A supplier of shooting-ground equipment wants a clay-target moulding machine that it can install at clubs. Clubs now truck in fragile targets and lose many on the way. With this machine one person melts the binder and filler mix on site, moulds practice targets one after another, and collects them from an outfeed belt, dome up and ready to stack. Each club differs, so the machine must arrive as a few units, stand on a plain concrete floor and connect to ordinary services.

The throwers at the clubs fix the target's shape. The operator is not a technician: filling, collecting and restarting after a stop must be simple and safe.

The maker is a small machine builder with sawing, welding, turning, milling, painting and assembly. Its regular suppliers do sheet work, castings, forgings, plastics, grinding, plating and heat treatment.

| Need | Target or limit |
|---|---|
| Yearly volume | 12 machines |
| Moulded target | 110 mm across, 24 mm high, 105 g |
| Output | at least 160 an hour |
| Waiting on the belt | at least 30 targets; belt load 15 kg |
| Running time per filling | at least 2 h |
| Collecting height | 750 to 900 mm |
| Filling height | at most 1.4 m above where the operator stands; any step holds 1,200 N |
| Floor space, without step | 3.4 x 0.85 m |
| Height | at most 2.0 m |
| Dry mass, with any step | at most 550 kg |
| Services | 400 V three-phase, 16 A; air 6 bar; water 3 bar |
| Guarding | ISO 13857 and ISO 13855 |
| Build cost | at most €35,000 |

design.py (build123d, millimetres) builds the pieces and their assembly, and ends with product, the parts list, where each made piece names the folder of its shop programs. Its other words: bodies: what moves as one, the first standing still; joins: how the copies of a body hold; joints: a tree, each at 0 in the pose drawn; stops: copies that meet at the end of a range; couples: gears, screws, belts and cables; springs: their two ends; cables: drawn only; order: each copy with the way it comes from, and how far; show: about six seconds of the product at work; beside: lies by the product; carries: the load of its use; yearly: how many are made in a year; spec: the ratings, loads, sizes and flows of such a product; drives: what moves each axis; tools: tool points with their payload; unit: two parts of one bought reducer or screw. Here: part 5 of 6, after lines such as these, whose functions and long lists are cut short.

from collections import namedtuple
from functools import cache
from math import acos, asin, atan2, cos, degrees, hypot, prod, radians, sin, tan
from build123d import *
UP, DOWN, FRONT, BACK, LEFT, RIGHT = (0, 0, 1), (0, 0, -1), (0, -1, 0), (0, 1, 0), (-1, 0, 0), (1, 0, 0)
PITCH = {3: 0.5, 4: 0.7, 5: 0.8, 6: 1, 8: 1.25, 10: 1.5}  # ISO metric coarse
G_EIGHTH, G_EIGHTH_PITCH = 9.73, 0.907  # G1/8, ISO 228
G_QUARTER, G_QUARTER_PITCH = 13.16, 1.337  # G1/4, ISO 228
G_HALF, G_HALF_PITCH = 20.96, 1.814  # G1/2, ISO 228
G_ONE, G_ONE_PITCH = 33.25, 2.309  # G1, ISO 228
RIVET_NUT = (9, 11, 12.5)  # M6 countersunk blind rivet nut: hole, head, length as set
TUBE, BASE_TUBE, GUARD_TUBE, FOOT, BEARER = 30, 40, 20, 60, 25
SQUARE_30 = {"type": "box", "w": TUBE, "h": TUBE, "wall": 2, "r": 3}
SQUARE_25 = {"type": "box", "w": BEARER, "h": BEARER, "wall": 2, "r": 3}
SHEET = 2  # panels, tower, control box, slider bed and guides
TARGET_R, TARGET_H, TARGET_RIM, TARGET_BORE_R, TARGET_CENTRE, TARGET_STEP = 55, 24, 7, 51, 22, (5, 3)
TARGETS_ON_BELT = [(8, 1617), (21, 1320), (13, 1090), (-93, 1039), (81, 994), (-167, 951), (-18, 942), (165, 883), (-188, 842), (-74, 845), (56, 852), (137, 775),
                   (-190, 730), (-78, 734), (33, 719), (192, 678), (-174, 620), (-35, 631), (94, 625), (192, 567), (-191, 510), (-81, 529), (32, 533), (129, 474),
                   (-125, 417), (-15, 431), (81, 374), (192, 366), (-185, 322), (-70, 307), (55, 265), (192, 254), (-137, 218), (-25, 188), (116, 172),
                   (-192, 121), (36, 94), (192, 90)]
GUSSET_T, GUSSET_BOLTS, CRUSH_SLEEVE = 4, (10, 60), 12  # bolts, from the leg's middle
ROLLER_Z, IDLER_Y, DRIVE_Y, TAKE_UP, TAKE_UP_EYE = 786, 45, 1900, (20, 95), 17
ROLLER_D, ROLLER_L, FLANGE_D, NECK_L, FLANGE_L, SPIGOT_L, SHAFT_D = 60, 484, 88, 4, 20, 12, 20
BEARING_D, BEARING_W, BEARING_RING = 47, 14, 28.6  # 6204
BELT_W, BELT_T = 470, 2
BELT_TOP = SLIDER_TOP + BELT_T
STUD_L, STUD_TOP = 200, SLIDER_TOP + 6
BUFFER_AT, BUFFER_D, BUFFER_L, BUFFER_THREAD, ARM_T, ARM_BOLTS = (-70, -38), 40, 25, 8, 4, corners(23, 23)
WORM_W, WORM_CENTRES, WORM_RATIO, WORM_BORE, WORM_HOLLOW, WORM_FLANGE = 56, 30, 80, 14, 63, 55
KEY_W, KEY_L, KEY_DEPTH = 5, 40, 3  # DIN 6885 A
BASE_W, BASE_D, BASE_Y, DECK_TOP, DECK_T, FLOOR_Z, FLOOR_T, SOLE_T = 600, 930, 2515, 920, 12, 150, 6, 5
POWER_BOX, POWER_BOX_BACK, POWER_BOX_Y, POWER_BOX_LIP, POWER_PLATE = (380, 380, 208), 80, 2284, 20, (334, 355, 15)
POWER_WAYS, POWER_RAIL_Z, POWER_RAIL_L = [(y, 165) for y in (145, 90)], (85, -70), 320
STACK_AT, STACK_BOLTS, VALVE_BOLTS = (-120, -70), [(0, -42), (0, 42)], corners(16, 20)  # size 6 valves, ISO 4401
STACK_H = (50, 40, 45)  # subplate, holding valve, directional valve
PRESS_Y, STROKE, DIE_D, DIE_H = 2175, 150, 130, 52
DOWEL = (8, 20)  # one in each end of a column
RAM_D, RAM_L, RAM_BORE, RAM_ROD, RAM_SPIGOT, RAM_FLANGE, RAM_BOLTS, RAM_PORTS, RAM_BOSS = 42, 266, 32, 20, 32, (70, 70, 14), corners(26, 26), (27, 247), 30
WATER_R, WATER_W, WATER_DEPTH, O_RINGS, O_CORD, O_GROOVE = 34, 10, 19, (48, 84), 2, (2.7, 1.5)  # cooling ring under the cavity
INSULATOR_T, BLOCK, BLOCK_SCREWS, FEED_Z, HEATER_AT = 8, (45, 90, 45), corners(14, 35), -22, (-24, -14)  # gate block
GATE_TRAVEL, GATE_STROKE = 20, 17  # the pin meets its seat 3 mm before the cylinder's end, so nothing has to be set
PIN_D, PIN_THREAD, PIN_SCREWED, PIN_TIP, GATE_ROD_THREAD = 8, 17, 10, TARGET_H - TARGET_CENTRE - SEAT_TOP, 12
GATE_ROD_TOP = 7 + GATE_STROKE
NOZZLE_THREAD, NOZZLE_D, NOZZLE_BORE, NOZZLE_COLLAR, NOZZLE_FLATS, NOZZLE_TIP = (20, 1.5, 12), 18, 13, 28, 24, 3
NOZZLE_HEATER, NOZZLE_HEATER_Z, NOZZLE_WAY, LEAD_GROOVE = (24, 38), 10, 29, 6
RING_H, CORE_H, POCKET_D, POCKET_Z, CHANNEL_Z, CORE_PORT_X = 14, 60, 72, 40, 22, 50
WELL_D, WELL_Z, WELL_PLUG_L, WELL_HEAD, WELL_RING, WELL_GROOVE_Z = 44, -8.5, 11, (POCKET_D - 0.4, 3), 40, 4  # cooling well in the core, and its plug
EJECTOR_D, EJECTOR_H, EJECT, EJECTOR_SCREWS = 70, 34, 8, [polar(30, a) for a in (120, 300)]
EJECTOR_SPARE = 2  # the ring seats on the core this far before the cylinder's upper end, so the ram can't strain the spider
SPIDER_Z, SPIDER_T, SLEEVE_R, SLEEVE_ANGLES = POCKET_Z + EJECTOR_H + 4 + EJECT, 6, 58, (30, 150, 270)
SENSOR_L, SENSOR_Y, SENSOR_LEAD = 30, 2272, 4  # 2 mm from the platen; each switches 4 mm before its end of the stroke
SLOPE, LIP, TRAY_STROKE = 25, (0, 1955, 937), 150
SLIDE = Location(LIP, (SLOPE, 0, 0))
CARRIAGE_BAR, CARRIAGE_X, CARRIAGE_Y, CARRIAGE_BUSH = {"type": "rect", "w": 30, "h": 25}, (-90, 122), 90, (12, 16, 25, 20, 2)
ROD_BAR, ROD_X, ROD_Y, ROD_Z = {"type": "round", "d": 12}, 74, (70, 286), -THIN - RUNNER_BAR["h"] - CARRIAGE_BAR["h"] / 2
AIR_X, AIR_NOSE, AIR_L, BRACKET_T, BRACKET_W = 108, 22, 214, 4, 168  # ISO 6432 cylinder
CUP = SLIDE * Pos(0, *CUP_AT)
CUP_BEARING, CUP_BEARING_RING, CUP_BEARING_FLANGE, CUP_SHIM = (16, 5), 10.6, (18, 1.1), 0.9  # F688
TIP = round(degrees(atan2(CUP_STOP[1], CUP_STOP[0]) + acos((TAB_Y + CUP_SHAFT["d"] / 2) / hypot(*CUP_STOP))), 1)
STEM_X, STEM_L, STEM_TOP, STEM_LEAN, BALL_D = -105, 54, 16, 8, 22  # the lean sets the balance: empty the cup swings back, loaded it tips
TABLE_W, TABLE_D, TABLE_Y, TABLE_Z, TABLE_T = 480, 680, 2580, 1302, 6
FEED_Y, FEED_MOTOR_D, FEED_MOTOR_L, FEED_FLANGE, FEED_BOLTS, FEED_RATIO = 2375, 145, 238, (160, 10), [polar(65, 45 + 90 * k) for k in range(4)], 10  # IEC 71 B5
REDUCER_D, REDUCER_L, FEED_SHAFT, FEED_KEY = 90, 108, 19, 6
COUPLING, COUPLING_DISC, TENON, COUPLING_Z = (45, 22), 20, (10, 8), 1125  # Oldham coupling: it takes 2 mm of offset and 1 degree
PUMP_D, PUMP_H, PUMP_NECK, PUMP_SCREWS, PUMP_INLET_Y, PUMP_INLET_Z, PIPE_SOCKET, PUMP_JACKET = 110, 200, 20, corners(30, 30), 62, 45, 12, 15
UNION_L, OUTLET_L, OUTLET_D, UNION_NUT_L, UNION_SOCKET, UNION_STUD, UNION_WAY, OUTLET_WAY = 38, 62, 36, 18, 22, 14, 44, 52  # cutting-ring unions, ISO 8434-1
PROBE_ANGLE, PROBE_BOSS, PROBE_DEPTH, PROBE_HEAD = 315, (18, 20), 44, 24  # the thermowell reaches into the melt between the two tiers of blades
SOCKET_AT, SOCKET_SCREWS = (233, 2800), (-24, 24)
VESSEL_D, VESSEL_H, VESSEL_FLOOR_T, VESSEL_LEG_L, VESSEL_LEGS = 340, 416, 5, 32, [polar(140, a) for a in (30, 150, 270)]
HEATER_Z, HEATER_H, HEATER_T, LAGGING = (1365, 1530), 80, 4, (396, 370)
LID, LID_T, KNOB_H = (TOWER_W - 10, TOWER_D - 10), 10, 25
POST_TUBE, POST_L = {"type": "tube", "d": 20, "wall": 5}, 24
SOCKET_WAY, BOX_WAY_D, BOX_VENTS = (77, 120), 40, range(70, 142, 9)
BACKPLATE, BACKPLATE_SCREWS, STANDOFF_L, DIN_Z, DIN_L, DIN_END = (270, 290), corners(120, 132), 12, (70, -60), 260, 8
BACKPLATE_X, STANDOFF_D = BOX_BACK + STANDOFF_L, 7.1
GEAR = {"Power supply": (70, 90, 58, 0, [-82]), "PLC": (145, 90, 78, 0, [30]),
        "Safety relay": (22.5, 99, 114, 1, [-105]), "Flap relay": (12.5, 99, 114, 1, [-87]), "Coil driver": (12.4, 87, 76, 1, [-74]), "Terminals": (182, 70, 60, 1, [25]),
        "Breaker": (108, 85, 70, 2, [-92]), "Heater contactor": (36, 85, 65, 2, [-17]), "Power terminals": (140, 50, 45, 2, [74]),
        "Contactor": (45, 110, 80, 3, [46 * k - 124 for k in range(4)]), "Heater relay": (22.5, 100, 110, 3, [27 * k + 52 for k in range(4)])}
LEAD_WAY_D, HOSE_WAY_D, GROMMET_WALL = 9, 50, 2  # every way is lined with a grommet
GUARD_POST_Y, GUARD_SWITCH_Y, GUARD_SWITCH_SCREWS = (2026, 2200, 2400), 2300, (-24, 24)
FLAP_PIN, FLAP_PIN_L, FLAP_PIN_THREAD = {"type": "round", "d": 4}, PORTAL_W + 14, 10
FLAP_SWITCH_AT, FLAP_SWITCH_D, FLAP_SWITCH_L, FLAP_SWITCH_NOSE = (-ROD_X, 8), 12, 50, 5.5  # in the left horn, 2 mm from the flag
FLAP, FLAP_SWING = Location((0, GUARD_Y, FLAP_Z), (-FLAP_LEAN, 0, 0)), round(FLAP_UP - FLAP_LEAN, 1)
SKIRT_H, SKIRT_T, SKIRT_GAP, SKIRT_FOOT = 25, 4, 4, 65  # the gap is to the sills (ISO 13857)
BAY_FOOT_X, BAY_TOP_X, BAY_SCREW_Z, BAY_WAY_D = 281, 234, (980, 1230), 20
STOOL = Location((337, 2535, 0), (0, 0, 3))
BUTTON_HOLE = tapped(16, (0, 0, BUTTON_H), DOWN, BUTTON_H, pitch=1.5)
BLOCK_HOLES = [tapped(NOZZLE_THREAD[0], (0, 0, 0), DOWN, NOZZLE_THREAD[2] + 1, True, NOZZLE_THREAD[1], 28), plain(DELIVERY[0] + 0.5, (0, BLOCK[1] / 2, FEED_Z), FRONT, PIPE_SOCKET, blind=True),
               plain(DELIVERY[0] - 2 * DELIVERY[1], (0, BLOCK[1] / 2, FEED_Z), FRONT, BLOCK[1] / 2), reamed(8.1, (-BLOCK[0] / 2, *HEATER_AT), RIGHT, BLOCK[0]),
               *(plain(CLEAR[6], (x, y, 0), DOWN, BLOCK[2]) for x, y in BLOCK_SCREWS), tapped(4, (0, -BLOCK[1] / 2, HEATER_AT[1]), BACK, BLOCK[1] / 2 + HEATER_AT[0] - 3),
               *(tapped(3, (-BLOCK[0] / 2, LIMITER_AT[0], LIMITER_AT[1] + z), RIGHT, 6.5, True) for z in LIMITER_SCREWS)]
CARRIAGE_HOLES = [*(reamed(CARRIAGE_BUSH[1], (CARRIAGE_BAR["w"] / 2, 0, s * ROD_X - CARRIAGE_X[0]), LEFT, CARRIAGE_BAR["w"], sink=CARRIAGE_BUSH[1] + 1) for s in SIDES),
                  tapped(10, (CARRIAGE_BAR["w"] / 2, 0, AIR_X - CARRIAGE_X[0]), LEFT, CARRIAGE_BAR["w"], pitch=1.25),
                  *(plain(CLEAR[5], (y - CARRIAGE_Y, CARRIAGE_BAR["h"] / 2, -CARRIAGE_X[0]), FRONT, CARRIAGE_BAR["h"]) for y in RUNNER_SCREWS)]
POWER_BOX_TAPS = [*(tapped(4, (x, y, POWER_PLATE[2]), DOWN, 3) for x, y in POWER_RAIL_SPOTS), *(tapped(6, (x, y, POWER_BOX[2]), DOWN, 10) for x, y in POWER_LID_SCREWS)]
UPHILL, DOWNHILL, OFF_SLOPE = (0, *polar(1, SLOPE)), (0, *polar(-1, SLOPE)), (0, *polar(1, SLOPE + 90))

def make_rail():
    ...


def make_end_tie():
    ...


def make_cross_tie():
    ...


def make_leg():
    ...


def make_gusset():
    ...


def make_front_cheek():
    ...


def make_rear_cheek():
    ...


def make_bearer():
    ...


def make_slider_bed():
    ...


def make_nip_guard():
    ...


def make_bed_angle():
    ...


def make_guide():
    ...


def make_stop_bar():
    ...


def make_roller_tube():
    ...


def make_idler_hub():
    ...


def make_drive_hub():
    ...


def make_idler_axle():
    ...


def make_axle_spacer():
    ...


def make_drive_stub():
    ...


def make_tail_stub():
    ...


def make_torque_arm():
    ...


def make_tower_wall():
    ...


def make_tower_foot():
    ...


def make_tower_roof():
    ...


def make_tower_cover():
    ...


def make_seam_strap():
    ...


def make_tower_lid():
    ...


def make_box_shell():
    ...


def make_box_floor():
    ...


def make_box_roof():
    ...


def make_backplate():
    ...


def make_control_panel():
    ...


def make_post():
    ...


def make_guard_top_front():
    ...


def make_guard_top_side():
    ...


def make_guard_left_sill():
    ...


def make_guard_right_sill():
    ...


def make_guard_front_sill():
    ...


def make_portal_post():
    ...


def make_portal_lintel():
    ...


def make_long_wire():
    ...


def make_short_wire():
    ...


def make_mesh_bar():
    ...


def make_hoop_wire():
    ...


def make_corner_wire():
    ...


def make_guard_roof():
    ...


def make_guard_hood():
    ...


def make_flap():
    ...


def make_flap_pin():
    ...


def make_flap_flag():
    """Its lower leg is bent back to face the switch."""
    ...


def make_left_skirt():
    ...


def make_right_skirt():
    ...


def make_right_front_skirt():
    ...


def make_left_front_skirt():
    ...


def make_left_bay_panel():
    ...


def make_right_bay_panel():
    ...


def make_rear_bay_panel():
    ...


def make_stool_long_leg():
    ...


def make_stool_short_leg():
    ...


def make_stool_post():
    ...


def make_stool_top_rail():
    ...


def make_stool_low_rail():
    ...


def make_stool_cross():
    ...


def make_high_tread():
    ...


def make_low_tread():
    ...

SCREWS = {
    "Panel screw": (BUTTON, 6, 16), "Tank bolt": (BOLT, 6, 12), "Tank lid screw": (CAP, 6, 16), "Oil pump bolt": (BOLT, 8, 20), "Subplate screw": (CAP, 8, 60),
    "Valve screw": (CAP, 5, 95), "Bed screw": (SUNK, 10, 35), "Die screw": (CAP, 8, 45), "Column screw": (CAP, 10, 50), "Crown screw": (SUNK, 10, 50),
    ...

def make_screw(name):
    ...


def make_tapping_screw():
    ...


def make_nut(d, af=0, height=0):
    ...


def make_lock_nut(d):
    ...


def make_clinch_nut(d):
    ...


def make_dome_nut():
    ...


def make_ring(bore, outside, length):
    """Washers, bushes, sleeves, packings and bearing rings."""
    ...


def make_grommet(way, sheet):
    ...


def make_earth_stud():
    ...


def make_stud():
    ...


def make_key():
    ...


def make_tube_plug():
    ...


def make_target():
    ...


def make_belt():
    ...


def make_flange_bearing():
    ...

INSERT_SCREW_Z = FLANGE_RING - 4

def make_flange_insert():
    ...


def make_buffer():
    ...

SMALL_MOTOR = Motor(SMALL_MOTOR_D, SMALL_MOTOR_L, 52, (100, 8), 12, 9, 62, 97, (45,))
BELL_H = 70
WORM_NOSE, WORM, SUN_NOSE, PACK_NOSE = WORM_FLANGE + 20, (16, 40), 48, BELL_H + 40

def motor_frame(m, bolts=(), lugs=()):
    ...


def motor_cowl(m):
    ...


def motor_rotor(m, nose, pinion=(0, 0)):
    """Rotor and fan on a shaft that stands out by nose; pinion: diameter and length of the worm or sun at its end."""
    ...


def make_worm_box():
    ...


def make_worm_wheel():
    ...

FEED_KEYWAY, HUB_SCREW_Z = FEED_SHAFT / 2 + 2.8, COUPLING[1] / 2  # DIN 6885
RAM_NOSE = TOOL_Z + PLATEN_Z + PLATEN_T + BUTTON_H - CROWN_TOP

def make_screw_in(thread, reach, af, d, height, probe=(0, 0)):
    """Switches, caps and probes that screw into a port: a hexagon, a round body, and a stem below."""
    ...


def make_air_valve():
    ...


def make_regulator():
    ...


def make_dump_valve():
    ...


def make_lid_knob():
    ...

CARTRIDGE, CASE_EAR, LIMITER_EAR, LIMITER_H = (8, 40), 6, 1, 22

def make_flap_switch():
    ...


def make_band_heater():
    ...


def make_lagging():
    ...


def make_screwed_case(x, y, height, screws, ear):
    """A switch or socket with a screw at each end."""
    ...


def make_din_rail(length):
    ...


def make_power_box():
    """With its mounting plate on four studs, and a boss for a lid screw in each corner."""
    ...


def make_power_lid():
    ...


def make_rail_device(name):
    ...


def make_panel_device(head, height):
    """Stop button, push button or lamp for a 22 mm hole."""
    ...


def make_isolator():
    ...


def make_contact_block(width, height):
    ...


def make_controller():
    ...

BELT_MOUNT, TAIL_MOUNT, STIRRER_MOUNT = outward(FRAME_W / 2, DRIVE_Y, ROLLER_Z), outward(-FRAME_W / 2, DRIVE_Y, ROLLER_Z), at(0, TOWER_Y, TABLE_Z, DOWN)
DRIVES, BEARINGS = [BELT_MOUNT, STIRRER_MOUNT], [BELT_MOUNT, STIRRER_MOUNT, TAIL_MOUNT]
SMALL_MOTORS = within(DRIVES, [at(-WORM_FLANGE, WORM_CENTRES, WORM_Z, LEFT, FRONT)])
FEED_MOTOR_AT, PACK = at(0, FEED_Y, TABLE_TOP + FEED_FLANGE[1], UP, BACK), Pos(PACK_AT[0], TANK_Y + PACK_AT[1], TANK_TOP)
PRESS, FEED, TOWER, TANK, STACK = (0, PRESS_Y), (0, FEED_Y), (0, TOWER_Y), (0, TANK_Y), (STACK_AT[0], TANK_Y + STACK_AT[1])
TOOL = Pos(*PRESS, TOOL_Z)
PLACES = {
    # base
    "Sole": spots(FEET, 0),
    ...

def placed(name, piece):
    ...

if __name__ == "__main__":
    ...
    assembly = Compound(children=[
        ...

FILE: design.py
        *placed("Band heater", make_band_heater()),  # Band heater
        *placed("Lagging", make_lagging()),  # Lagging
        *placed("Tower wall", make_tower_wall()),  # Tower wall
        *placed("Tower foot", make_tower_foot()),  # Tower foot
        *placed("Tower screw", make_screw("Tower screw")),  # Tower screw
        *placed("Tower roof", make_tower_roof()),  # Tower roof
        *placed("Tower cover", make_tower_cover()),  # Tower cover
        *placed("Cover screw", make_screw("Cover screw")),  # Cover screw
        *placed("Cover nut", make_clinch_nut(4)),  # Cover nut
        *placed("Seam strap", make_seam_strap()),  # Seam strap
        *placed("Seam screw", make_screw("Seam screw")),  # Seam screw
        *placed("Seam nut", make_clinch_nut(4)),  # Seam nut
        *placed("Tower lid", make_tower_lid()),  # Tower lid
        *placed("Lid knob", make_lid_knob()),  # Lid knob
        *placed("Lid nut", make_nut(6)),  # Lid nut
        *placed("Thermocouple", make_screw_in(12, 8, 17, 12, PROBE_HEAD, (6, PROBE_BOSS[1] + PROBE_DEPTH - 3))),  # Thermocouple
        *placed("Heater socket", make_screwed_case((-6, 30), 30, 70, SOCKET_SCREWS, CASE_EAR)),  # Heater socket
        *placed("Socket screw", make_screw("Socket screw")),  # Socket screw
        *placed("Flange bearing", make_flange_bearing()),  # Flange bearing

        *placed("Bearing insert", make_flange_insert()),  # Bearing insert
        *placed("Insert screw", make_screw("Insert screw")),  # Insert screw
        *placed("Bearing screw", make_screw("Bearing screw")),  # Bearing screw
        *placed("Key", make_key()),  # Key
        *placed("Rubber buffer", make_buffer()),  # Rubber buffer
        *placed("Buffer screw", make_screw("Buffer screw")),  # Buffer screw
        *placed("Torque arm", make_torque_arm()),  # Torque arm
        *placed("Arm screw", make_screw("Arm screw")),  # Arm screw
        *placed("Worm box", make_worm_box()),  # Worm box
        *placed("Worm wheel", make_worm_wheel()),  # Worm wheel
        *placed("Worm motor", motor_frame(SMALL_MOTOR)),  # Worm motor
        *placed("Worm motor cowl", motor_cowl(SMALL_MOTOR)),  # Worm motor cowl
        *placed("Worm motor rotor", motor_rotor(SMALL_MOTOR, WORM_NOSE, WORM)),  # Worm motor rotor
        *placed("End washer", make_ring(5.3, 20, 1.5)),  # End washer
        *placed("End screw", make_screw("End screw")),  # End screw
        *placed("Post", make_post()),  # Post
        *placed("Box floor", make_box_floor()),  # Box floor
        *placed("Box shell", make_box_shell()),  # Box shell
        *placed("Box roof", make_box_roof()),  # Box roof
        *placed("Box grommet", make_grommet(LEAD_WAY_D, SHEET)),  # Box grommet
        *placed("Floor grommet", make_grommet(BOX_WAY_D, SHEET)),  # Floor grommet
        *placed("Earth stud", make_earth_stud()),  # Earth stud
        *placed("Box screw", make_screw("Box screw")),  # Box screw
        *placed("Backplate", make_backplate()),  # Backplate
        *placed("Standoff", make_ring(4, STANDOFF_D, STANDOFF_L)),  # Standoff
        *placed("Backplate screw", make_screw("Backplate screw")),  # Backplate screw
        *placed("DIN rail", make_din_rail(DIN_L)),  # DIN rail
        *placed("DIN screw", make_screw("DIN screw")),  # DIN screw
        *placed("DIN nut", make_clinch_nut(4)),  # DIN nut
        *placed("Power box", make_power_box()),  # Power box
        *placed("Power box screw", make_screw("Power box screw")),  # Power box screw
        *placed("Power grommet", make_grommet(BOX_WAY_D, SHEET)),  # Power grommet
        *placed("Power rail", make_din_rail(POWER_RAIL_L)),  # Power rail
        *placed("Power rail screw", make_screw("Power rail screw")),  # Power rail screw
        *placed("Power lid", make_power_lid()),  # Power lid
        *placed("Power lid screw", make_screw("Power lid screw")),  # Power lid screw
        *placed("Power supply", make_rail_device("Power supply")),  # Power supply
        *placed("PLC", make_rail_device("PLC")),  # PLC
        *placed("Safety relay", make_rail_device("Safety relay")),  # Safety relay
        *placed("Flap relay", make_rail_device("Flap relay")),  # Flap relay
        *placed("Breaker", make_rail_device("Breaker")),  # Breaker
        *placed("Contactor", make_rail_device("Contactor")),  # Contactor
        *placed("Heater relay", make_rail_device("Heater relay")),  # Heater relay
        *placed("Terminals", make_rail_device("Terminals")),  # Terminals
        *placed("Coil driver", make_rail_device("Coil driver")),  # Coil driver
        *placed("Heater contactor", make_rail_device("Heater contactor")),  # Heater contactor
        *placed("Power terminals", make_rail_device("Power terminals")),  # Power terminals
        *placed("Control panel", make_control_panel()),  # Control panel
        *placed("Control panel screw", make_screw("Control panel screw")),  # Control panel screw
        *placed("Box nut", make_clinch_nut(4)),  # Box nut
        *placed("Stop contacts", make_contact_block(30, 40)),  # Stop contacts
        *placed("Make contact", make_contact_block(30, 40)),  # Make contact
        *placed("Break contact", make_contact_block(30, 40)),  # Break contact
        *placed("Lamp block", make_contact_block(30, 40)),  # Lamp block
        *placed("Switch block", make_contact_block(45, 45)),  # Switch block
        *placed("Stop button", make_panel_device(40, 32)),  # Stop button
        *placed("Signal lamp", make_panel_device(24, 14)),  # Signal lamp
        *placed("Black button", make_panel_device(24, 11)),  # Black button
        *placed("Red button", make_panel_device(24, 11)),  # Red button
        *placed("Isolator", make_isolator()),  # Isolator
        *placed("Panel nut", make_nut(22, 27, 8)),  # Panel nut
        *placed("Temperature controller", make_controller()),  # Temperature controller
        *placed("Air valve", make_air_valve()),  # Air valve
        *placed("Air valve screw", make_screw("Air valve screw")),  # Air valve screw
        *placed("Air regulator", make_regulator()),  # Air regulator
        *placed("Dump valve", make_dump_valve()),  # Dump valve
        *placed("Regulator screw", make_screw("Regulator screw")),  # Regulator screw
        *placed("Guard top front", make_guard_top_front()),  # Guard top front
        *placed("Guard top side", make_guard_top_side()),  # Guard top side
        *placed("Guard left sill", make_guard_left_sill()),  # Guard left sill
        *placed("Guard right sill", make_guard_right_sill()),  # Guard right sill
        *placed("Guard front sill", make_guard_front_sill()),  # Guard front sill
        *placed("Portal post", make_portal_post()),  # Portal post
        *placed("Portal lintel", make_portal_lintel()),  # Portal lintel
        *placed("Long wire", make_long_wire()),  # Long wire
        *placed("Mesh bar", make_mesh_bar()),  # Mesh bar
        *placed("Short wire", make_short_wire()),  # Short wire
        *placed("Hoop wire", make_hoop_wire()),  # Hoop wire
        *placed("Corner wire", make_corner_wire()),  # Corner wire
        *placed("Pad bolt", make_screw("Pad bolt")),  # Pad bolt
        *placed("Pad nut", make_lock_nut(6)),  # Pad nut
        *placed("Guard screw", make_screw("Guard screw")),  # Guard screw
        *placed("Guard switch", make_screwed_case((-10, 10), 30, POST_L - 1, GUARD_SWITCH_SCREWS, CASE_EAR)),  # Guard switch
        *placed("Guard switch screw", make_screw("Guard switch screw")),  # Guard switch screw
        *placed("Flap", make_flap()),  # Flap
        *placed("Flap pin", make_flap_pin()),  # Flap pin
        *placed("Flap pin nut", make_lock_nut(4)),  # Flap pin nut
        *placed("Flap flag", make_flap_flag()),  # Flap flag
        *placed("Flag screw", make_screw("Flag screw")),  # Flag screw
        *placed("Flag washer", make_ring(4.3, 9, 0.8)),  # Flag washer
        *placed("Flag nut", make_lock_nut(4)),  # Flag nut
        *placed("Flap switch", make_flap_switch()),  # Flap switch
        *placed("Flap switch nut", make_nut(12, 17, 4)),  # Flap switch nut
        *placed("Left skirt", make_left_skirt()),  # Left skirt
        *placed("Right skirt", make_right_skirt()),  # Right skirt
        *placed("Skirt grommet", make_grommet(LEAD_WAY_D, SKIRT_T)),  # Skirt grommet
        *placed("Left front skirt", make_left_front_skirt()),  # Left front skirt
        *placed("Right front skirt", make_right_front_skirt()),  # Right front skirt
        *placed("Skirt washer", make_ring(6.4, 12, 1.6)),  # Skirt washer
        *placed("Skirt screw", make_screw("Skirt screw")),  # Skirt screw
        *placed("Left bay panel", make_left_bay_panel()),  # Left bay panel
        *placed("Right bay panel", make_right_bay_panel()),  # Right bay panel
        *placed("Rear bay panel", make_rear_bay_panel()),  # Rear bay panel
        *placed("Bay foot screw", make_screw("Bay foot screw")),  # Bay foot screw
        *placed("Bay top screw", make_screw("Bay top screw")),  # Bay top screw
        *placed("Bay screw", make_screw("Bay screw")),  # Bay screw
        *placed("Bay grommet", make_grommet(BAY_WAY_D, SHEET)),  # Bay grommet
        *placed("Guard roof", make_guard_roof()),  # Guard roof
        *placed("Guard hood", make_guard_hood()),  # Guard hood
        *placed("Hood washer", make_ring(6.4, 12, 1.6)),  # Hood washer
        *placed("Hood screw", make_screw("Hood screw")),  # Hood screw
        *placed("Rail", make_rail()),  # Rail
        *placed("End tie", make_end_tie()),  # End tie
        *placed("Cross tie", make_cross_tie()),  # Cross tie
        *placed("Front cheek", make_front_cheek()),  # Front cheek
        *placed("Rear cheek", make_rear_cheek()),  # Rear cheek
        *placed("Leg", make_leg()),  # Leg
        *placed("Tube plug", make_tube_plug()),  # Tube plug
        *placed("Gusset", make_gusset()),  # Gusset
        *placed("Gusset bolt", make_screw("Gusset bolt")),  # Gusset bolt
        *placed("Crush sleeve", make_ring(8.4, CRUSH_SLEEVE, TUBE - SQUARE_30["wall"])),  # Crush sleeve
        *placed("Bearer sleeve", make_ring(8.4, CRUSH_SLEEVE, BEARER - SQUARE_25["wall"])),  # Bearer sleeve
        *placed("Gusset nut", make_lock_nut(8)),  # Gusset nut
        *placed("Stud", make_stud()),  # Stud
        *placed("Stud nut", make_nut(8)),  # Stud nut
        *placed("Dome nut", make_dome_nut()),  # Dome nut
        *placed("Bearer", make_bearer()),  # Bearer
        *placed("Slider bed", make_slider_bed()),  # Slider bed
        *placed("Nip guard", make_nip_guard()),  # Nip guard
        *placed("Bed angle", make_bed_angle()),  # Bed angle
        *placed("Guide", make_guide()),  # Guide
        *placed("Guide screw", make_screw("Guide screw")),  # Guide screw
        *placed("Guide nut", make_nut(4)),  # Guide nut
        *placed("Stop bar", make_stop_bar()),  # Stop bar
        *placed("Stop bar washer", make_ring(5.3, 10, 1)),  # Stop bar washer
        *placed("Stop bar screw", make_screw("Stop bar screw")),  # Stop bar screw
        *placed("Roller tube", make_roller_tube()),  # Roller tube
        *placed("Idler hub", make_idler_hub()),  # Idler hub
        *placed("Idler outer ring", make_ring(BEARING_RING, BEARING_D, BEARING_W)),  # Idler outer ring
        *placed("Idler inner ring", make_ring(SHAFT_D, BEARING_RING, BEARING_W)),  # Idler inner ring
        *placed("Idler axle", make_idler_axle()),  # Idler axle
        *placed("Axle spacer", make_axle_spacer()),  # Axle spacer
        *placed("Axle washer", make_ring(10.5, 20, 2)),  # Axle washer
        *placed("Axle bolt", make_screw("Axle bolt")),  # Axle bolt
        *placed("Drive hub", make_drive_hub()),  # Drive hub
        *placed("Drive stub", make_drive_stub()),  # Drive stub
        *placed("Tail stub", make_tail_stub()),  # Tail stub
        *placed("Belt", make_belt()),  # Belt
        *placed("Target", make_target()),  # Target
        *placed("Stool long leg", make_stool_long_leg()),  # Stool long leg
        *placed("Stool short leg", make_stool_short_leg()),  # Stool short leg
        *placed("Stool post", make_stool_post()),  # Stool post
        *placed("Stool top rail", make_stool_top_rail()),  # Stool top rail
        *placed("Stool low rail", make_stool_low_rail()),  # Stool low rail
        *placed("Stool cross", make_stool_cross()),  # Stool cross
        *placed("High tread", make_high_tread()),  # High tread
        *placed("Low tread", make_low_tread()),  # Low tread
        *placed("Tread screw", make_tapping_screw()),  # Tread screw
    ])


# ==== Pieces

S235, S355, DC01, V2A, DIE_STEEL, SHAFT_STEEL = "mild steel S235", "structural steel S355", "steel DC01", "stainless steel 304", "alloy steel 42CrMo4", "hardened shaft steel"
WHITE, GREY, BLACK, SLATE, ZINC, BLUED, BRIGHT = "#e4e6e8 paint", "#c6cad2 paint", "#161618 paint", "#9aa0b0 paint", "zinc steel", "blackened steel", "steel"
NON_STICK = "#5c5a56 paint"  # PTFE, so that a warm target slides


def made(material, finish, names, **more):
    return {name: {"folder": name.lower().replace(" ", "_"), "material": material, "finish": finish, **more} for name in names.split(", ")}


def bought(title, finish, material, grams, *threads, **more):
    return {"bought": title, "finish": finish, "material": material, "grams": grams, **({"threads": list(threads)} if threads else {}), **more}


def thread(male, d, start, along, length, pitch=0):
    return {"male": male, "d": d, "pitch": pitch or PITCH[d], "from": list(start), "to": list(Vector(start) + Vector(along) * length)}


def threads_of(holes):
    return [thread(False, h.d, h.at, h.along, h.depth, h.pitch) for h in holes if h.pitch]


ORIGIN = (0, 0, 0)
POWER_PACK = "motor pump unit 400 V 2.2 kW 1430 rpm, gear pump 5 cm3, 160 bar"
WORM_DRIVE = f"worm gearbox {WORM_RATIO}:1 size 30 with hollow shaft and motor 400 V 0.06 kW 1360 rpm"
FEED_DRIVE = f"planetary gearbox {FEED_RATIO}:1 with motor 400 V 0.37 kW 1370 rpm"
FEED_PUMP = "paste gear pump 10 cm3 with relief valve 25 bar, heated jacket 230 V 400 W with thermocouple, thermostat and thermal cut-out"
RAM = f"hydraulic cylinder {RAM_BORE}/{RAM_ROD} x 180, front flange, 160 bar"
EJECTOR = f"short-stroke air cylinder 50 x {EJECT + EJECTOR_SPARE}, single acting, pull type, with fitting"
GATE_CYLINDER = f"compact air cylinder 32 x {GATE_TRAVEL}, FKM seals, with throttle fittings and two reed switches 24 V"
AIR_CYLINDER = f"round air cylinder 25 x {TRAY_STROKE} with throttle fittings and two reed switches 24 V"
FLANGE_UNIT = "oval flange bearing unit KFL004, bore 20"
CUP_BALLS = "flanged ball bearing F688, 8 x 16 x 5"
ENCLOSURE = "steel enclosure {} x {} x {} with mounting plate and screwed lid".format(*POWER_BOX[:2], POWER_BOX[2] + SHEET)
RATINGS = {"Power supply": "DIN rail power supply 230 V to 24 V 4 A", "PLC": "compact PLC 24 V, 24 inputs, 16 transistor outputs 0.5 A in two groups, each with its supply terminal",
           "Safety relay": "safety relay 24 V for two two-channel devices, monitored reset, 3 NO contacts 6 A and a signal output",
           "Flap relay": "safety relay 24 V for one two-channel switch, automatic reset, opens in 20 ms, 3 NO contacts 6 A and a signal output",
           "Coil driver": "two solid-state interface relays 24 V 3 A with Zener suppressors for a fast drop-out", "Terminals": "35 double-deck terminal blocks 1.5 mm2 with earth terminals",
           "Breaker": "miniature circuit breakers 400 V: three poles C10, two single poles C10, one C6", "Heater contactor": "installation contactor, 4 poles 400 V 25 A, coil 24 V",
           "Power terminals": "27 terminal blocks 2.5 mm2 with earth terminals", "Contactor": "miniature contactor 400 V 9 A with overload relay and mirror contact, coil 24 V with suppressor",
           "Heater relay": "solid-state relay 230 V 15 A with heat sink"}
DEVICES = {"Stop button": ("Stop contacts", "emergency stop button 22 mm, 2 NC, 24 V", "red plastic"), "Signal lamp": ("Lamp block", "LED signal lamp 22 mm, 24 V", "red plastic"),
           "Black button": ("Make contact", "push button 22 mm, 1 NO, 24 V", "black plastic"), "Red button": ("Break contact", "push button 22 mm, 1 NC, 24 V", "red plastic"),
           "Isolator": ("Switch block", "main switch 22 mm, 3 poles, 400 V 20 A", "black plastic")}  # each head is sold with the block that clips on behind the panel
DEVICE_HEADS, DEVICE_BLOCKS = ", ".join(DEVICES), ", ".join(case for case, *_ in DEVICES.values())
GROMMETS = {"Table grommet": (LEAD_WAY_D, TABLE_T, 1), "Box grommet": (LEAD_WAY_D, SHEET, 1), "Wide deck grommet": (HOSE_WAY_D, DECK_T, 9), "Deck grommet": (BOX_WAY_D, DECK_T, 7),
            "Hose grommet": (HOSE_WAY_D, SHEET, 5), "Floor grommet": (BOX_WAY_D, SHEET, 4), "Power grommet": (BOX_WAY_D, SHEET, 4), "Bay grommet": (BAY_WAY_D, SHEET, 2),
            "Skirt grommet": (LEAD_WAY_D, SKIRT_T, 1)}  # bore, sheet, grams

PIECES = {
    **made(S235, BLACK, "Sole, Foot, Cross sill, Side sill, Floor plate, Tank tray, Tank end, Tank lug, Tank lid, Post, Guard top front, Guard top side, Guard left sill, "
                        "Guard right sill, Guard front sill, Portal post, Portal lintel, Bed angle, Stop bar, Idler hub, Drive hub"),
    **made(DC01, BLACK, "Nip guard, Left bay panel"),
    **made(S235, WHITE, "Upright, Panel lug, Cross beam, Side beam, Middle beam, Deck, Pad, Pad plate, Table foot, Table post, Table rail, Table tie, Table plate, Rail, End tie, "
                        "Cross tie, Front cheek, Rear cheek, Leg, Gusset, Bearer, Torque arm"),
    **made(S355, WHITE, "Bed, Column, Crown"),
    **made(DC01, WHITE, "Slider bed, Guide"),
    **made(DC01, GREY, "Front panel, Back panel, Side panel, Tower wall, Tower cover, Seam strap, Box floor, Box shell, Box roof, Control panel, Right bay panel, Rear bay panel"),
    **made(S235, GREY, "Tower foot, Tower roof, Coupling guard"),
    **made(S235, SLATE, "Stool long leg, Stool short leg, Stool post, Stool top rail, Stool low rail, Stool cross"),
    **made(S235, ZINC, "Sensor post, Stripper sleeve, Axle spacer, Long wire, Short wire, Mesh bar, Hoop wire, Corner wire"),
    **made(DC01, ZINC, "Backplate"),
    **made(S355, ZINC, "Spider, Tool spacer, Platen, Retainer"),
    **made(S355, ZINC, "Rod button", threads=threads_of([BUTTON_HOLE])),
    **made(S235, BLUED, "Chute bracket, Rod bracket, Cylinder bracket, Cup arm, Chute bar, Cup stop, Cup tab, Cup hub, Weight stem"),
    **made(SHAFT_STEEL, BLUED, "Cup shaft"),  # bought ground, h6
    **made(DC01, BLUED, "Chute, Cup floor, Cup fence"),
    **made(S235, BRIGHT, "Roller tube, Idler axle, Drive stub, Tail stub"),
    **made(SHAFT_STEEL, BRIGHT, "Guide pillar, Guide rod"),
    **made(DIE_STEEL, "chrome", "Cavity die, Gate insert, Core, Stripper ring"),
    **made(DIE_STEEL, "chrome", "Gate pin", threads=[thread(True, PIN_D, ORIGIN, UP, PIN_THREAD)]),
    **made(V2A, "stainless steel", "Well plug, Well baffle, Delivery pipe, Suction pipe, Vessel floor, Vessel shell, Vessel leg, Stirrer gland, Stirrer shaft, Stirrer cap, Stirrer bell, Stirrer blade"),
    **made(V2A, "stainless steel", "Gate block", threads=threads_of(BLOCK_HOLES[:1])),
    **made("brass C360", "brass", "Nozzle", threads=[thread(True, NOZZLE_THREAD[0], ORIGIN, DOWN, NOZZLE_THREAD[2], NOZZLE_THREAD[1])]),
    **made(DC01, NON_STICK, "Tray"),
    **made(S235, NON_STICK, "Runner"),
    **made("aluminium 6061-T6", "aluminium", "Carriage", threads=threads_of(CARRIAGE_HOLES)),
    **made("phenolic laminate", "brown plastic", "Insulator, Pump insulator, Gland spacer, Tower lid"),
    **made("spring steel", BRIGHT, "Return spring"),
    **made("plywood", "#c9a77c plywood", "High tread, Low tread"),
    **made("PC", "clear", "Flap"),
    **made(V2A, "stainless steel", "Flap pin", threads=[thread(True, FLAP_PIN["d"], (0, 0, z), way, FLAP_PIN_THREAD) for z, way in ((0, UP), (FLAP_PIN_L, DOWN))]),
    **made(DC01, BLUED, "Flap flag"),
    **made(S235, WHITE, "Left skirt, Right skirt"),
    **made("PET", "clear", "Left front skirt, Right front skirt, Guard hood"),
    **made(S235, BLACK, "Guard roof"),
    **{name: {"bought": f"{kind} M{d}x{length}", **({"finish": BLUED} if name in ("Panel screw", "Flag screw") else {})} for name, (kind, d, length) in SCREWS.items()},
    **{name: {"bought": title} for name, title in {
        "Pad nut": "ISO7040 M6", "Gusset nut": "ISO7040 M8", "Stirrer bearing nut": "ISO7040 M8", "Lid nut": "ISO4032 M6", "Pin nut": "ISO4035 M8",
        "Tank nut": "CLINCH M6", "Cover nut": "CLINCH M4", "Seam nut": "CLINCH M4", "DIN nut": "CLINCH M4", "Box nut": "CLINCH M4", "Standoff": f"STANDOFF M4x{STANDOFF_L}",
        "Dowel": "ISO2338 {}x{}".format(*DOWEL), "Well O-ring": f"ORING {WELL_RING}x{O_CORD}",
        "Flag nut": "ISO10511 M4", "Flag washer": "ISO7089 M4", "Skirt washer": "ISO7089 M6", "Hood washer": "ISO7089 M6",
        "Stud nut": "ISO4032 M8", "Dome nut": "DIN1587 M8", "Rod nut": "ISO4035 M10x1.25", "Stud": f"ROD M8x{STUD_L}",
        "Stop bar washer": "ISO7089 M5", "Axle washer": "ISO7089 M10", "Idler outer ring": "BEARING 6204", "Idler inner ring": "BEARING 6204", "Cable gland": "GLAND M16",
        "Inner O-ring": f"ORING {O_RINGS[0]}x{O_CORD}", "Outer O-ring": f"ORING {O_RINGS[1]}x{O_CORD}", "Tread screw": "TAPPING 4.8x16"}.items()},
    "Guide nut": {"bought": "ISO4032 M4", "finish": "brass"},
    "Flap pin nut": {"bought": "ISO10511 M4", "finish": BLUED},
    "Gland nut": bought("lock nut M16 x 1.5", "brass", "brass", 5, thread(False, 16, ORIGIN, UP, 5, 1.5)),
    **{name: bought("lock nut M12 x 1", ZINC, "brass", 4, thread(False, 12, ORIGIN, UP, 4, 1)) for name in ("Switch nut", "Flap switch nut")},
    "Nose nut": bought("cylinder nose nut M22 x 1.5", ZINC, "steel", 16, thread(False, AIR_NOSE, ORIGIN, UP, 8, 1.5)),
    "Panel nut": bought("panel nut M22 x 1", "black plastic", "PA6", 2, thread(False, 22, ORIGIN, UP, 8, 1)),
    "End washer": bought("shaft end washer 5.3 x 20 x 1.5", ZINC, "steel", 3),
    **{name: bought("countersunk blind rivet nut M6, knurled", ZINC, "steel", 3, thread(False, 6, (0, 0, -6), DOWN, RIVET_NUT[2] - 6)) for name in ("Rivet nut", "Post rivet nut")},
    "Cup outer ring": bought(CUP_BALLS, BRIGHT, "bearing steel", 3),
    "Cup inner ring": bought(CUP_BALLS, BRIGHT, "bearing steel", 1.5),
    "Channel plug": bought("taper plug DIN 906 M10 x 1 with sealant", "brass", "brass", 4, thread(True, 10, ORIGIN, DOWN, 8, 1)),
    "Cup shim": bought(f"shim ring 8 x 10.4 x {CUP_SHIM}", BRIGHT, "stainless steel", 0.2),
    "Key": bought(f"parallel key DIN 6885 A {KEY_W} x {KEY_W} x {KEY_L}", BRIGHT, "steel", 8),
    "Tube plug": bought("ribbed tube end plug 30 x 30", "black plastic", "LDPE", 5),
    "Platen bush": bought("flanged sintered bronze bush 16 x 22 x 20", "bronze", "sintered bronze", 28),
    "Carriage bush": bought("flanged sintered bronze bush 12 x 16 x 25", "bronze", "sintered bronze", 16),
    "Steady bush": bought("flanged sintered bronze bush 12 x 16 x 12", "bronze", "sintered bronze", 9),
    "Stirrer bush": bought("bronze bush with graphite plugs 20 x 28 x 20, bore C8, for 300 C", "bronze", "bronze", 48),
    "Gate packing": bought("FKM rod seal set 8 x 14 x 8", "black rubber", "rubber FKM", 2),
    **{name: bought(f"rubber grommet {bore} for a {bore + 2 * GROMMET_WALL} hole in {sheet} mm", "black rubber", "rubber CR", grams) for name, (bore, sheet, grams) in GROMMETS.items()},
    "Earth stud": bought("weld-on earth stud M5 with ring lug, toothed washer and nut", BRIGHT, "steel", 6),
    "Crush sleeve": bought("spacer sleeve 8.4 x 12 x 28", ZINC, "steel", 13),
    "Bearer sleeve": bought("spacer sleeve 8.4 x 12 x 23", ZINC, "steel", 10),
    "Flange bearing": bought(FLANGE_UNIT, "aluminium", "zinc", 130),
    "Bearing insert": bought(FLANGE_UNIT, BRIGHT, "steel", 60, thread(False, 5, (SHAFT_D / 2, 0, INSERT_SCREW_Z), RIGHT, 4)),
    "Rubber buffer": bought(f"rubber buffer {BUFFER_D} x {BUFFER_L}, 70 Shore A, M{BUFFER_THREAD} stud and M{BUFFER_THREAD} thread", "black rubber", "rubber CR", 70,
                            thread(True, BUFFER_THREAD, ORIGIN, DOWN, 10), thread(False, BUFFER_THREAD, (0, 0, BUFFER_L), DOWN, 9)),
    "Belt": bought(f"PVC accumulation belt {BELT_W} x {BELT_T}, hard low-friction face, spliced endless", "#26252b rubber", "rubber", 4400),
    "Weight ball": bought(f"steel ball knob {BALL_D} with M6 stud", BLUED, "steel", 48, thread(True, 6, ORIGIN, DOWN, 10)),
    "Lid knob": bought("mushroom knob 40 with M6 stud", "black plastic", "bakelite", 24, thread(True, 6, ORIGIN, DOWN, LID_T + 8)),
    "Target": bought("clay target 110 mm", "#f4700e paint", "clay", 105, prop=True),
    "Oil pump": bought(POWER_PACK, "aluminium", "aluminium", 19400),
    "Oil pump rotor": bought(POWER_PACK, BRIGHT, "steel", 6800),
    "Worm box": bought(WORM_DRIVE, "aluminium", "aluminium", 850, *(thread(False, 6, (x, y, -WORM_W / 2), UP, 11) for x, y in ARM_BOLTS)),
    "Worm wheel": bought(WORM_DRIVE, BRIGHT, "bronze", 350),
    "Worm motor": bought(WORM_DRIVE, "aluminium", "aluminium", 2100),
    "Worm motor cowl": bought(WORM_DRIVE, "aluminium", "steel", 200),
    "Worm motor rotor": bought(WORM_DRIVE, BRIGHT, "steel", 800),
    "Feed reducer": bought(FEED_DRIVE, "aluminium", "aluminium", 2600),
    "Planet carrier": bought(FEED_DRIVE, BRIGHT, "steel", 1300),
    "Feed motor": bought(FEED_DRIVE, "aluminium", "aluminium", 4300, *(thread(False, 8, (x, y, 0), UP, FEED_FLANGE[1]) for x, y in FEED_BOLTS)),
    "Feed motor cowl": bought(FEED_DRIVE, "#77797e paint", "steel", 350),
    "Feed motor rotor": bought(FEED_DRIVE, BRIGHT, "steel", 1900),
    "Feed pump": bought(FEED_PUMP, "aluminium", "cast iron", 11000, *(thread(False, 8, (x, y, INSULATOR_T), UP, 18) for x, y in PUMP_SCREWS),
                        thread(False, G_HALF, (0, 0, INSULATOR_T), UP, UNION_STUD + 2, G_HALF_PITCH),
                        thread(False, G_ONE, (0, PUMP_INLET_Y, PUMP_INLET_Z), FRONT, UNION_STUD + 2, G_ONE_PITCH)),
    "Pump jacket": bought(f"mineral wool insulating jacket {PUMP_JACKET} mm with glass cloth and straps", "grey fabric", "mineral wool felt", 200),
    "Coupling hub": bought("Oldham coupling hub 45, bore 19 with keyway", "aluminium", "aluminium", 85, thread(False, 6, (-FEED_SHAFT / 2, 0, HUB_SCREW_Z), LEFT, (COUPLING[0] - FEED_SHAFT) / 2)),
    "Coupling disc": bought("Oldham coupling disc 45, for 200 C", "beige plastic", "PEEK", 32),
    "Delivery union": bought("cutting-ring union G1/2 for 16 mm tube", "stainless steel", "stainless steel", 150, thread(True, G_HALF, ORIGIN, DOWN, UNION_STUD, G_HALF_PITCH)),
    "Suction union": bought("cutting-ring union G1 for 28 mm tube", "stainless steel", "stainless steel", 270, thread(True, G_ONE, ORIGIN, DOWN, UNION_STUD, G_ONE_PITCH)),
    "Outlet union": bought("weld-in cutting-ring union for 28 mm tube", "stainless steel", "stainless steel", 330),
    "Outlet valve": bought("three-way plug valve for 28 mm tube with drain cap, heated 230 V 100 W with thermostat and thermal cut-out", "stainless steel", "stainless steel", 1700),
    "Feed pump shaft": bought(FEED_PUMP, BRIGHT, "steel", 800),
    "Ram cylinder": bought(RAM, GREY, "steel", 1900, *(thread(False, G_QUARTER, (-RAM_BOSS, 0, z), RIGHT, 11, G_QUARTER_PITCH) for z in RAM_PORTS)),
    "Ram rod": bought(RAM, "chrome", "steel", 900, thread(True, 16, (0, 0, RAM_NOSE), DOWN, 18, 1.5)),
    "Stripper cylinder": bought(EJECTOR, "aluminium", "aluminium", 260),
    "Stripper rod": bought(EJECTOR, BRIGHT, "steel", 110, thread(False, 6, (0, 0, SPIDER_Z - POCKET_Z), DOWN, 12)),
    "Gate cylinder": bought(GATE_CYLINDER, "aluminium", "aluminium", 270),
    "Gate rod": bought(GATE_CYLINDER, BRIGHT, "steel", 60, thread(False, PIN_D, (0, 0, GATE_ROD_TOP), DOWN, GATE_ROD_THREAD)),
    "Tray cylinder": bought(AIR_CYLINDER, "stainless steel", "stainless steel", 280, thread(True, AIR_NOSE, ORIGIN, UP, 22, 1.5)),
    "Tray rod": bought(AIR_CYLINDER, BRIGHT, "steel", 160, thread(True, 10, (0, 0, 50 + TRAY_STROKE), DOWN, 22, 1.25)),
    "Hose end": bought("hydraulic hose end G1/4, 250 bar", ZINC, "steel", 85, thread(True, G_QUARTER, ORIGIN, DOWN, 10, G_QUARTER_PITCH)),
    "Water fitting": bought("push-in fitting G1/8 for 8 mm tube", "brass", "brass", 14, thread(True, G_EIGHTH, ORIGIN, DOWN, 6, G_EIGHTH_PITCH)),
    "Water elbow": bought("push-in elbow G1/8 for 8 mm tube", "brass", "brass", 22, thread(True, G_EIGHTH, ORIGIN, DOWN, 6, G_EIGHTH_PITCH)),

    "Subplate": bought("size 6 subplate with relief valve 160 bar", BLUED, "steel", 2900, thread(False, G_QUARTER, (20, -52, 25), BACK, 11, G_QUARTER_PITCH),
                       *(thread(False, 5, (x, y, STACK_H[0]), DOWN, 13) for x, y in VALVE_BOLTS)),
    "Holding valve": bought("size 6 pilot-operated check valve", BLUED, "steel", 900),
    "Directional valve": bought("size 6 4/3 solenoid valve 24 V 30 W, open centre", "blue paint", "steel", 2000),
    "Pressure switch": bought("pressure switch 24 V, 20 to 200 bar, G1/4", ZINC, "steel", 110, thread(True, G_QUARTER, ORIGIN, DOWN, 10, G_QUARTER_PITCH)),
    "Filler cap": bought("filler cap with breather M20 x 1.5", "black plastic", "PA6", 40, thread(True, 20, ORIGIN, DOWN, 12, 1.5)),
    "Level switch": bought("oil level switch 24 V, M20 x 1.5", "black plastic", "brass", 130, thread(True, 20, ORIGIN, DOWN, 12, 1.5)),
    "Air valve": bought("5/2 solenoid valve 24 V 3 W with fittings", "aluminium", "aluminium", 130),
    "Air regulator": bought("filter regulator 6 bar with shut-off, gauge and foot", "aluminium", "aluminium", 320),
    "Dump valve": bought("safety exhaust and soft-start valve 3/2, 24 V 3 W, with silencer and foot", "aluminium", "aluminium", 380),
    "Proximity switch": bought("inductive proximity switch M12, 24 V, range 4 mm", ZINC, "brass", 18, thread(True, 12, ORIGIN, UP, SENSOR_L, 1)),
    "Guard switch": bought("inductive safety switch 24 V, two channels, range 4 mm", "red plastic", "PA6", 35),
    "Flap switch": bought("inductive safety switch M12, 24 V, two channels, range 4 mm, safely off beyond 6 mm, in 5 ms", ZINC, "brass", 30,
                          thread(True, FLAP_SWITCH_D, ORIGIN, UP, FLAP_SWITCH_L, 1)),
    "Thermocouple": bought("type J thermocouple M12 x 1 with sprung tip", "stainless steel", "stainless steel", 50, thread(True, 12, ORIGIN, DOWN, 8, 1)),
    "Thermowell": bought("weld-in thermowell M12 x 1 for a 6 mm probe", "stainless steel", "stainless steel", 55, thread(False, 12, (0, 0, PROBE_BOSS[1]), DOWN, 10, 1)),
    "Cartridge heater": bought("cartridge heater 8 x 40, 230 V 160 W with thermocouple", "stainless steel", "stainless steel", 12),
    "Nozzle heater": bought(f"coil heater {NOZZLE_D} x {NOZZLE_HEATER[1]} with clamp, 230 V 150 W", "stainless steel", "stainless steel", 45),
    "Limiter": bought("ceramic thermal cut-out 230 C with hand reset, 250 V 10 A", "white plastic", "ceramic", 10),
    "Delivery heater": bought("lagged heating tape 230 V 60 W with thermostat and thermal cut-out", "grey rubber", "silicone", 90),
    "Suction heater": bought("lagged heating tape 230 V 120 W with thermostat and thermal cut-out", "grey rubber", "silicone", 200),
    "Band heater": bought(f"clamp band heater {VESSEL_D} x {HEATER_H}, 230 V 1500 W with thermostat and thermal cut-out", "stainless steel", "stainless steel", 1500),
    "Lagging": bought("mineral wool insulating jacket 25 mm with foil and straps", "aluminium", "mineral wool felt", 1100),
    "Heater socket": bought("six-pole socket with plug 400 V 16 A", "black plastic", "PA6", 160),
    "DIN rail": bought(f"top-hat rail 35 x 7.5 x {DIN_L}", ZINC, "steel", 85),
    "Power rail": bought(f"top-hat rail 35 x 7.5 x {POWER_RAIL_L}", ZINC, "steel", 105),
    "Power box": bought(ENCLOSURE, GREY, "steel", 8200, *threads_of(POWER_BOX_TAPS)),
    "Power lid": bought(f"lid of the {ENCLOSURE}", GREY, "steel", 1700),
    **{name: bought(title, "light grey plastic", "PC", round(0.6 * prod(GEAR[name][:3]) / 1000)) for name, title in RATINGS.items()},
    **{head: bought(title, finish, "PC", 25, thread(True, 22, ORIGIN, DOWN, 14, 1)) for head, (_, title, finish) in DEVICES.items()},
    **{case: bought(title, "black plastic", "PC", 30) for case, title, _ in DEVICES.values()},
    "Temperature controller": bought("temperature controller 48 x 48, 24 V, relay drive output and ready contact", "black plastic", "PC", 120),
}


# ==== Bodies and joins

def copies(names):
    """'Leg' is every leg, 'Leg-2' the second, '@name' a group."""
    return [copy for name in names.split(", ") for copy in ([f"{name}-{k + 1}" for k in range(len(PLACES[name]))] if name in PLACES else [name])]


def all_to(first, second, how="weld"):
    return [[a, b, how] for a in copies(first) for b in copies(second)]


def in_turn(first, second, how="weld"):
    """The copies of the first, shared out in their order among those of the second."""
    a, b = copies(first), copies(second)
    return [[copy, b[k * len(b) // len(a)], how] for k, copy in enumerate(a)]


def left_right(first, second, how="weld"):
    """Left copies to the left one, right copies to the right one."""
    return [[copy, copies(second)[k % 2], how] for k, copy in enumerate(copies(first))]


def nearest(first, second, how):
    """Each copy of the first to the copy of the second whose axis is nearest."""
    hosts = {f"{name}-{k + 1}": Axis(place) for name in second.split(", ") for k, place in enumerate(PLACES[name])}

    def host(spot):
        return min(hosts, key=lambda copy: (spot - hosts[copy].position).cross(hosts[copy].direction).length)
    return [[copy, host(place.position), how] for copy, place in zip(copies(first), PLACES[first])]


LOADED, SILLS = len(TARGETS_ON_BELT), "Guard left sill, Guard right sill"
BELT_TARGETS, CUP_TARGET = ", ".join(f"Target-{k + 1}" for k in range(LOADED)), f"Target-{LOADED + 1}"

BODIES = {
    "frame": ["Floor plate-1"],
    "ram": copies("Ram rod, Core, Channel plug, Well plug, Well baffle, Well O-ring, Water elbow, Stripper cylinder, Stripper cylinder screw, Return spring, Tool spacer, Platen, Platen bush, "
                  "Platen screw, Rod button, Retainer, Retainer screw"),
    "stripper": copies("Stripper rod, Stripper ring, Stripper sleeve, Spider, Spider screw, Sleeve screw"),
    "gate": copies("Gate rod, Gate pin, Pin nut"),
    "tray": copies("Tray rod, Rod nut, Carriage, Carriage bush, Steady bush, Runner, Runner screw, Tray"),
    "cup": copies("Cup floor, Cup fence, Cup tab, Cup hub, Hub screw, Cup shaft, Cup inner ring, Cup shim, Weight stem, Stem screw, Weight ball"),
    "flap": copies("Flap, Flap flag, Flag screw, Flag washer, Flag nut"),
    "drive roller": copies("Roller tube-2, Drive hub, Drive stub, Tail stub, Bearing insert-1, Bearing insert-3, Insert screw-1, Insert screw-3, Key-1, Worm wheel-1, End washer-1, End screw-1"),
    "idler": copies("Roller tube-1, Idler hub, Idler outer ring"),
    "belt rotor": ["Worm motor rotor-1"],
    "stirrer": copies("Stirrer shaft, Stirrer cap, Stirrer bell, Stirrer blade, Bearing insert-2, Insert screw-2, Key-2, Worm wheel-2, End washer-2, End screw-2"),
    "stirrer rotor": ["Worm motor rotor-2"],
    "feed shaft": copies("Planet carrier, Coupling hub, Coupling disc, Coupling screw, Feed pump shaft"),
    "feed rotor": ["Feed motor rotor-1"],
    "pump rotor": ["Oil pump rotor-1"],
    "new target": [CUP_TARGET],
    "last target": ["Target-1"],
    "next target": ["Target-2"]}

JOINS = [
    *in_turn("Sole", "Foot"), *in_turn("Foot", "Cross sill"), *left_right("Foot", "Side sill"), *all_to("Foot, Cross sill, Side sill, Upright, Panel lug", "Floor plate"),
    *in_turn("Upright", "Cross beam"), *all_to("Side beam", "Cross beam, Middle beam"), *all_to("Cross beam, Side beam, Middle beam, Pad, Pad plate", "Deck"), *all_to("Pad", "Cross beam-1"),
    *all_to("Left skirt, Right skirt", "Deck"),  # stitched from outside, between the posts; the pads' top seams are first dressed flush, for the skirts lie on them
    *all_to("Tank end", "Tank tray"), *in_turn("Tank lug", "Tank end"),
    *in_turn("Earth stud", "Backplate, Control panel, Deck, Table plate, Tower wall-2, Rear cheek-2"),
    *nearest("Rivet nut", "Upright, Side beam", "press"), *nearest("Post rivet nut", "Table post", "press"),  # set with a rivet nut tool
    *all_to("Tank nut", "Tank tray", "press"), *nearest("Cover nut", "Tower wall", "press"), *in_turn("Seam nut", "Seam strap", "press"),
    *all_to("DIN nut", "Backplate", "press"), *all_to("Box nut, Standoff", "Box shell", "press"),
    *all_to("Gate insert", "Cavity die", "press"), *all_to("Platen bush", "Platen", "press"), *all_to("Carriage bush, Steady bush", "Carriage", "press"),
    *in_turn("Dowel", "Column", "press"), *all_to("Well baffle", "Well plug"), *all_to("Coupling guard", "Feed pump", "rests"), *all_to("Coupling disc", "Coupling hub-1", "rests"),
    *all_to("Delivery pipe", "Gate block"), *all_to("Nozzle heater", "Nozzle", "clamp"),
    *all_to("Delivery union", "Delivery pipe", "crimp"), *all_to("Suction union, Outlet valve", "Suction pipe", "crimp"),
    *all_to("Outlet union", "Outlet valve", "crimp"),  # a nut draws the cutting ring into the pipe
    *all_to("Tray", "Runner"), *in_turn("Cup outer ring", "Cup arm", "press"), *all_to("Cup inner ring", "Cup shaft", "glue"),  # retaining compound
    *all_to("Cup arm", "Chute bracket, Chute bar, Cup stop"), *all_to("Chute bar", "Chute"), *all_to("Cup fence, Cup tab, Cup hub", "Cup floor"),
    *in_turn("Table foot", "Table post"), *left_right("Table post", "Table rail"), *all_to("Table rail", "Table tie"), *all_to("Table rail, Table tie", "Table plate"),
    *all_to("Vessel shell, Vessel leg, Stirrer gland, Outlet union", "Vessel floor"), *all_to("Thermowell", "Vessel shell"), *all_to("Stirrer bush", "Stirrer gland", "press"),
    *all_to("Stirrer shaft, Stirrer bell", "Stirrer cap"), *all_to("Stirrer blade", "Stirrer bell"),
    *all_to("Band heater", "Vessel shell", "clamp"), *in_turn("Tower foot", "Tower wall"), *all_to("Tower wall", "Tower roof, Seam strap"),
    *all_to("Tower lid", "Tower roof", "rests"), *all_to("Box floor, Box roof", "Box shell"), *all_to("Temperature controller", "Control panel", "snap"),
    *in_turn(DEVICE_BLOCKS, DEVICE_HEADS, "snap"),
    *[[copy, copies("DIN rail, Power rail")[rail], "snap"] for name, (*_, rail, _) in GEAR.items() for copy in copies(name)],
    *all_to("Guard top side", "Guard top front"), *in_turn("Guard front sill", SILLS), *in_turn("Guard front sill", "Portal post"), *all_to("Portal post", "Portal lintel"),
    *[[f"Long wire-{k + 1}", tube, "weld"] for k in range(18) for tube in (
        ("Guard top front-1", f"Guard front sill-{k // 9 + 1}") if k % 9 < 3 else (f"Guard top side-{k // 9 + 1}", copies(SILLS)[k // 9]))],
    *all_to("Short wire", "Guard top front, Portal lintel"), *in_turn("Mesh bar", "Guard top side"), *in_turn("Mesh bar", SILLS),
    *all_to("Hoop wire", "Mesh bar"), *in_turn("Corner wire", "Mesh bar"),  # the wires are also spot-welded where they cross
    *all_to("Guard roof", "Guard top front, Guard top side"),  # stitched from below, between the wires
    *all_to("Rail", "End tie, Cross tie-1"), *in_turn("Front cheek", "Rail"), *in_turn("Rear cheek", "Rail"), *in_turn("Gusset", "Leg"), *in_turn("Leg", "Cross tie-2, Cross tie-3"),
    *in_turn("Tube plug", "Leg, Stool long leg, Stool short leg", "press"), *all_to("Bearer, Bed angle, Nip guard", "Slider bed"),
    *all_to("Idler hub", "Roller tube-1"), *all_to("Drive hub", "Roller tube-2"), *in_turn("Tail stub, Drive stub", "Drive hub"),
    *in_turn("Idler outer ring", "Idler hub", "press"), *all_to("Idler inner ring-1", "Idler axle", "press"),
    *all_to("Belt", "Slider bed", "rests"), *all_to(BELT_TARGETS, "Belt", "rests")[2:],
    *left_right("Stool long leg, Stool post", "Stool top rail"), *left_right("Stool long leg, Stool short leg, Stool post", "Stool low rail"),
    *all_to("Stool cross-1, Stool cross-2", "Stool top rail"), *all_to("Stool cross-3, Stool cross-4", "Stool low rail"), *all_to("Stool cross-5", "Stool long leg")]


# ==== Joints

def point(place):
    return list(place.position)


def hinge(name, body, place, axis, **more):
    return {"name": name, "type": "hinge", "on": "frame", "moves": body, "at": point(place), "axis": list(axis), **more}


def slide(name, on, place, axis, stroke):
    return {"name": name, "type": "slide", "on": on, "moves": name, "at": point(place), "axis": list(axis), "range": [0, stroke]}


HEEL = PLACES["Target"][-1] * Pos(0, TARGET_R, 0)  # the rim that the new target lands on
TIPPED = CUP * Rot(TIP, 0, 0) * CUP.inverse()
FALL, TOPPLE = round(((TIPPED * HEEL).position.Z - BELT_TOP - 0.1) / -Plane(TIPPED * CUP).z_dir.Z, 1), round(180 - SLOPE - TIP, 1)
RUNS = [TARGETS_ON_BELT[k][1] - TARGETS_ON_BELT[2][1] - (2 - k) * (2 * TARGET_R + 1) for k in range(2)]
JOINTS = [
    slide("ram", "frame", TOOL, DOWN, STROKE),
    slide("stripper", "ram", TOOL, DOWN, EJECT),
    slide("gate", "frame", PLACES["Gate pin"][0], DOWN, GATE_STROKE),
    slide("tray", "frame", SLIDE * Pos(0, CARRIAGE_Y, ROD_Z), UPHILL, TRAY_STROKE),
    hinge("cup", "cup", CUP, RIGHT, range=[0, TIP], holds_by="load"),
    hinge("flap", "flap", FLAP, LEFT, range=[0, FLAP_SWING], holds_by="load"),
    hinge("belt", "drive roller", Pos(0, DRIVE_Y, ROLLER_Z), RIGHT),
    hinge("idler", "idler", Pos(0, IDLER_Y, ROLLER_Z), RIGHT),
    hinge("belt rotor", "belt rotor", SMALL_MOTORS[0], FRONT),
    hinge("stirrer", "stirrer", STIRRER_MOUNT, DOWN),
    hinge("stirrer rotor", "stirrer rotor", SMALL_MOTORS[1], LEFT),
    hinge("feed", "feed shaft", Pos(*FEED, COUPLING_Z), UP),
    hinge("feed rotor", "feed rotor", FEED_MOTOR_AT, UP),
    hinge("oil pump", "pump rotor", PACK * Pos(0, 0, BELL_H), UP),
    # the new target tumbles off the cup, and the belt carries the others by friction
    {"name": "drop", "type": "turn-slide", "on": "cup", "moves": "new target", "at": point(HEEL), "axis": list(OFF_SLOPE), "about": list(RIGHT), "loose": True,
     "range": {"slide": [0, FALL], "turn": [0, TOPPLE]}},
    slide("next target", "frame", PLACES["Target"][1], FRONT, RUNS[1]) | {"loose": True},
    slide("last target", "frame", PLACES["Target"][0], FRONT, RUNS[0]) | {"loose": True, "after": {"next target": RUNS[1]}}]


# ==== Order of assembly

def put(names, way=None, travel=0, **more):
    return {"put": copies(names), **({"from": list(way), "travel": travel} if way else {}), **more}


def led(names, *moves):
    return {"put": copies(names), "path": [list(move) for move in moves]}


def axial(names, travel=0, sense=1):
    """Each copy goes in along its own axis; a screw comes from its own length away."""
    steps = {}
    for copy in copies(names):
        name, k = copy.rsplit("-", 1)
        way = tuple(round(sense * v, 6) + 0 for v in Plane(PLACES[name][int(k) - 1]).z_dir)
        steps.setdefault((name, way), {"put": [], "from": list(way), "travel": travel or SCREWS[name][2] + 2})["put"].append(copy)
    return list(steps.values())


def sideways(names, travel=0, first=(0, 0, 0)):
    """Under the deck or the table: brought in from the nearer side, then along its own axis."""
    steps = {}
    for copy in copies(names):
        name, k = copy.rsplit("-", 1)
        place = Plane(PLACES[name][int(k) - 1])
        moves = [place.z_dir * (travel or SCREWS[name][2] + 2), Vector(first), Vector(RIGHT if place.origin.X > 1 else LEFT) * BASE_W]
        path = [[round(v, 3) + 0 for v in move] for move in moves if move.length]
        steps.setdefault((name, str(path)), {"put": [], "path": path})["put"].append(copy)
    return list(steps.values())


def singly(names, way, travel):
    return [put(copy, way, travel) for copy in copies(names)]


def group(name, *steps):
    return {"group": name, "steps": list(steps)}


def worm_drive(k, outward):
    """The gearmotor with its torque arm slides onto the keyed shaft."""
    arm_screws = ", ".join(f"Arm screw-{4 * k - j}" for j in range(4))
    return [put(f"Rubber buffer-{k}", outward, 15), *axial(f"Key-{k}", 10),
            group(f"worm drive {k}", put(", ".join(f"{name}-{k}" for name in ("Worm box", "Worm wheel", "Worm motor", "Worm motor cowl", "Worm motor rotor"))),
                  *axial(f"Torque arm-{k}", 15, -1), *axial(arm_screws)),
            put(f"@worm drive {k}", outward, 75), *axial(f"Buffer screw-{k}"), *axial(f"End washer-{k}", 10), *axial(f"End screw-{k}")]


def flange_unit(k):
    return [put(f"Flange bearing-{k}, Bearing insert-{k}", Plane(BEARINGS[k - 1]).z_dir, 100), *axial(f"Bearing screw-{k}, Bearing screw-{k + 1}, Insert screw-{k}")]


# Every screw and rod thread on a moving body, and every set screw, gets thread-locking compound; the tank lid and the pipe threads get liquid sealant.
# The flap's screws go in dry: they have lock nuts.
STOOL_RIGHT = tuple(Plane(STOOL).x_dir)
CONTROL_GEAR, POWER_GEAR = (", ".join(name for name, (*_, rail, _) in GEAR.items() if rail // 2 == box) for box in range(2))
ORDER = [
    # base
    put("Floor plate"), put("Foot", DOWN, 30), put("Sole", DOWN, 30), put("Cross sill, Side sill", DOWN, 160), put("Upright, Panel lug", UP, 30), put("Cross beam", UP, 30),
    put("Side beam", UP, 50), put("Middle beam", UP, 50), put("Deck", UP, 30), put("Pad", FRONT, 30), put("Pad plate", UP, 30), put("Left skirt, Right skirt", UP, 30), *sideways("Earth stud-3", 60),
    *axial("Rivet nut", 15), put("Wide deck grommet, Deck grommet", UP, 20), *axial("Skirt grommet", 10),
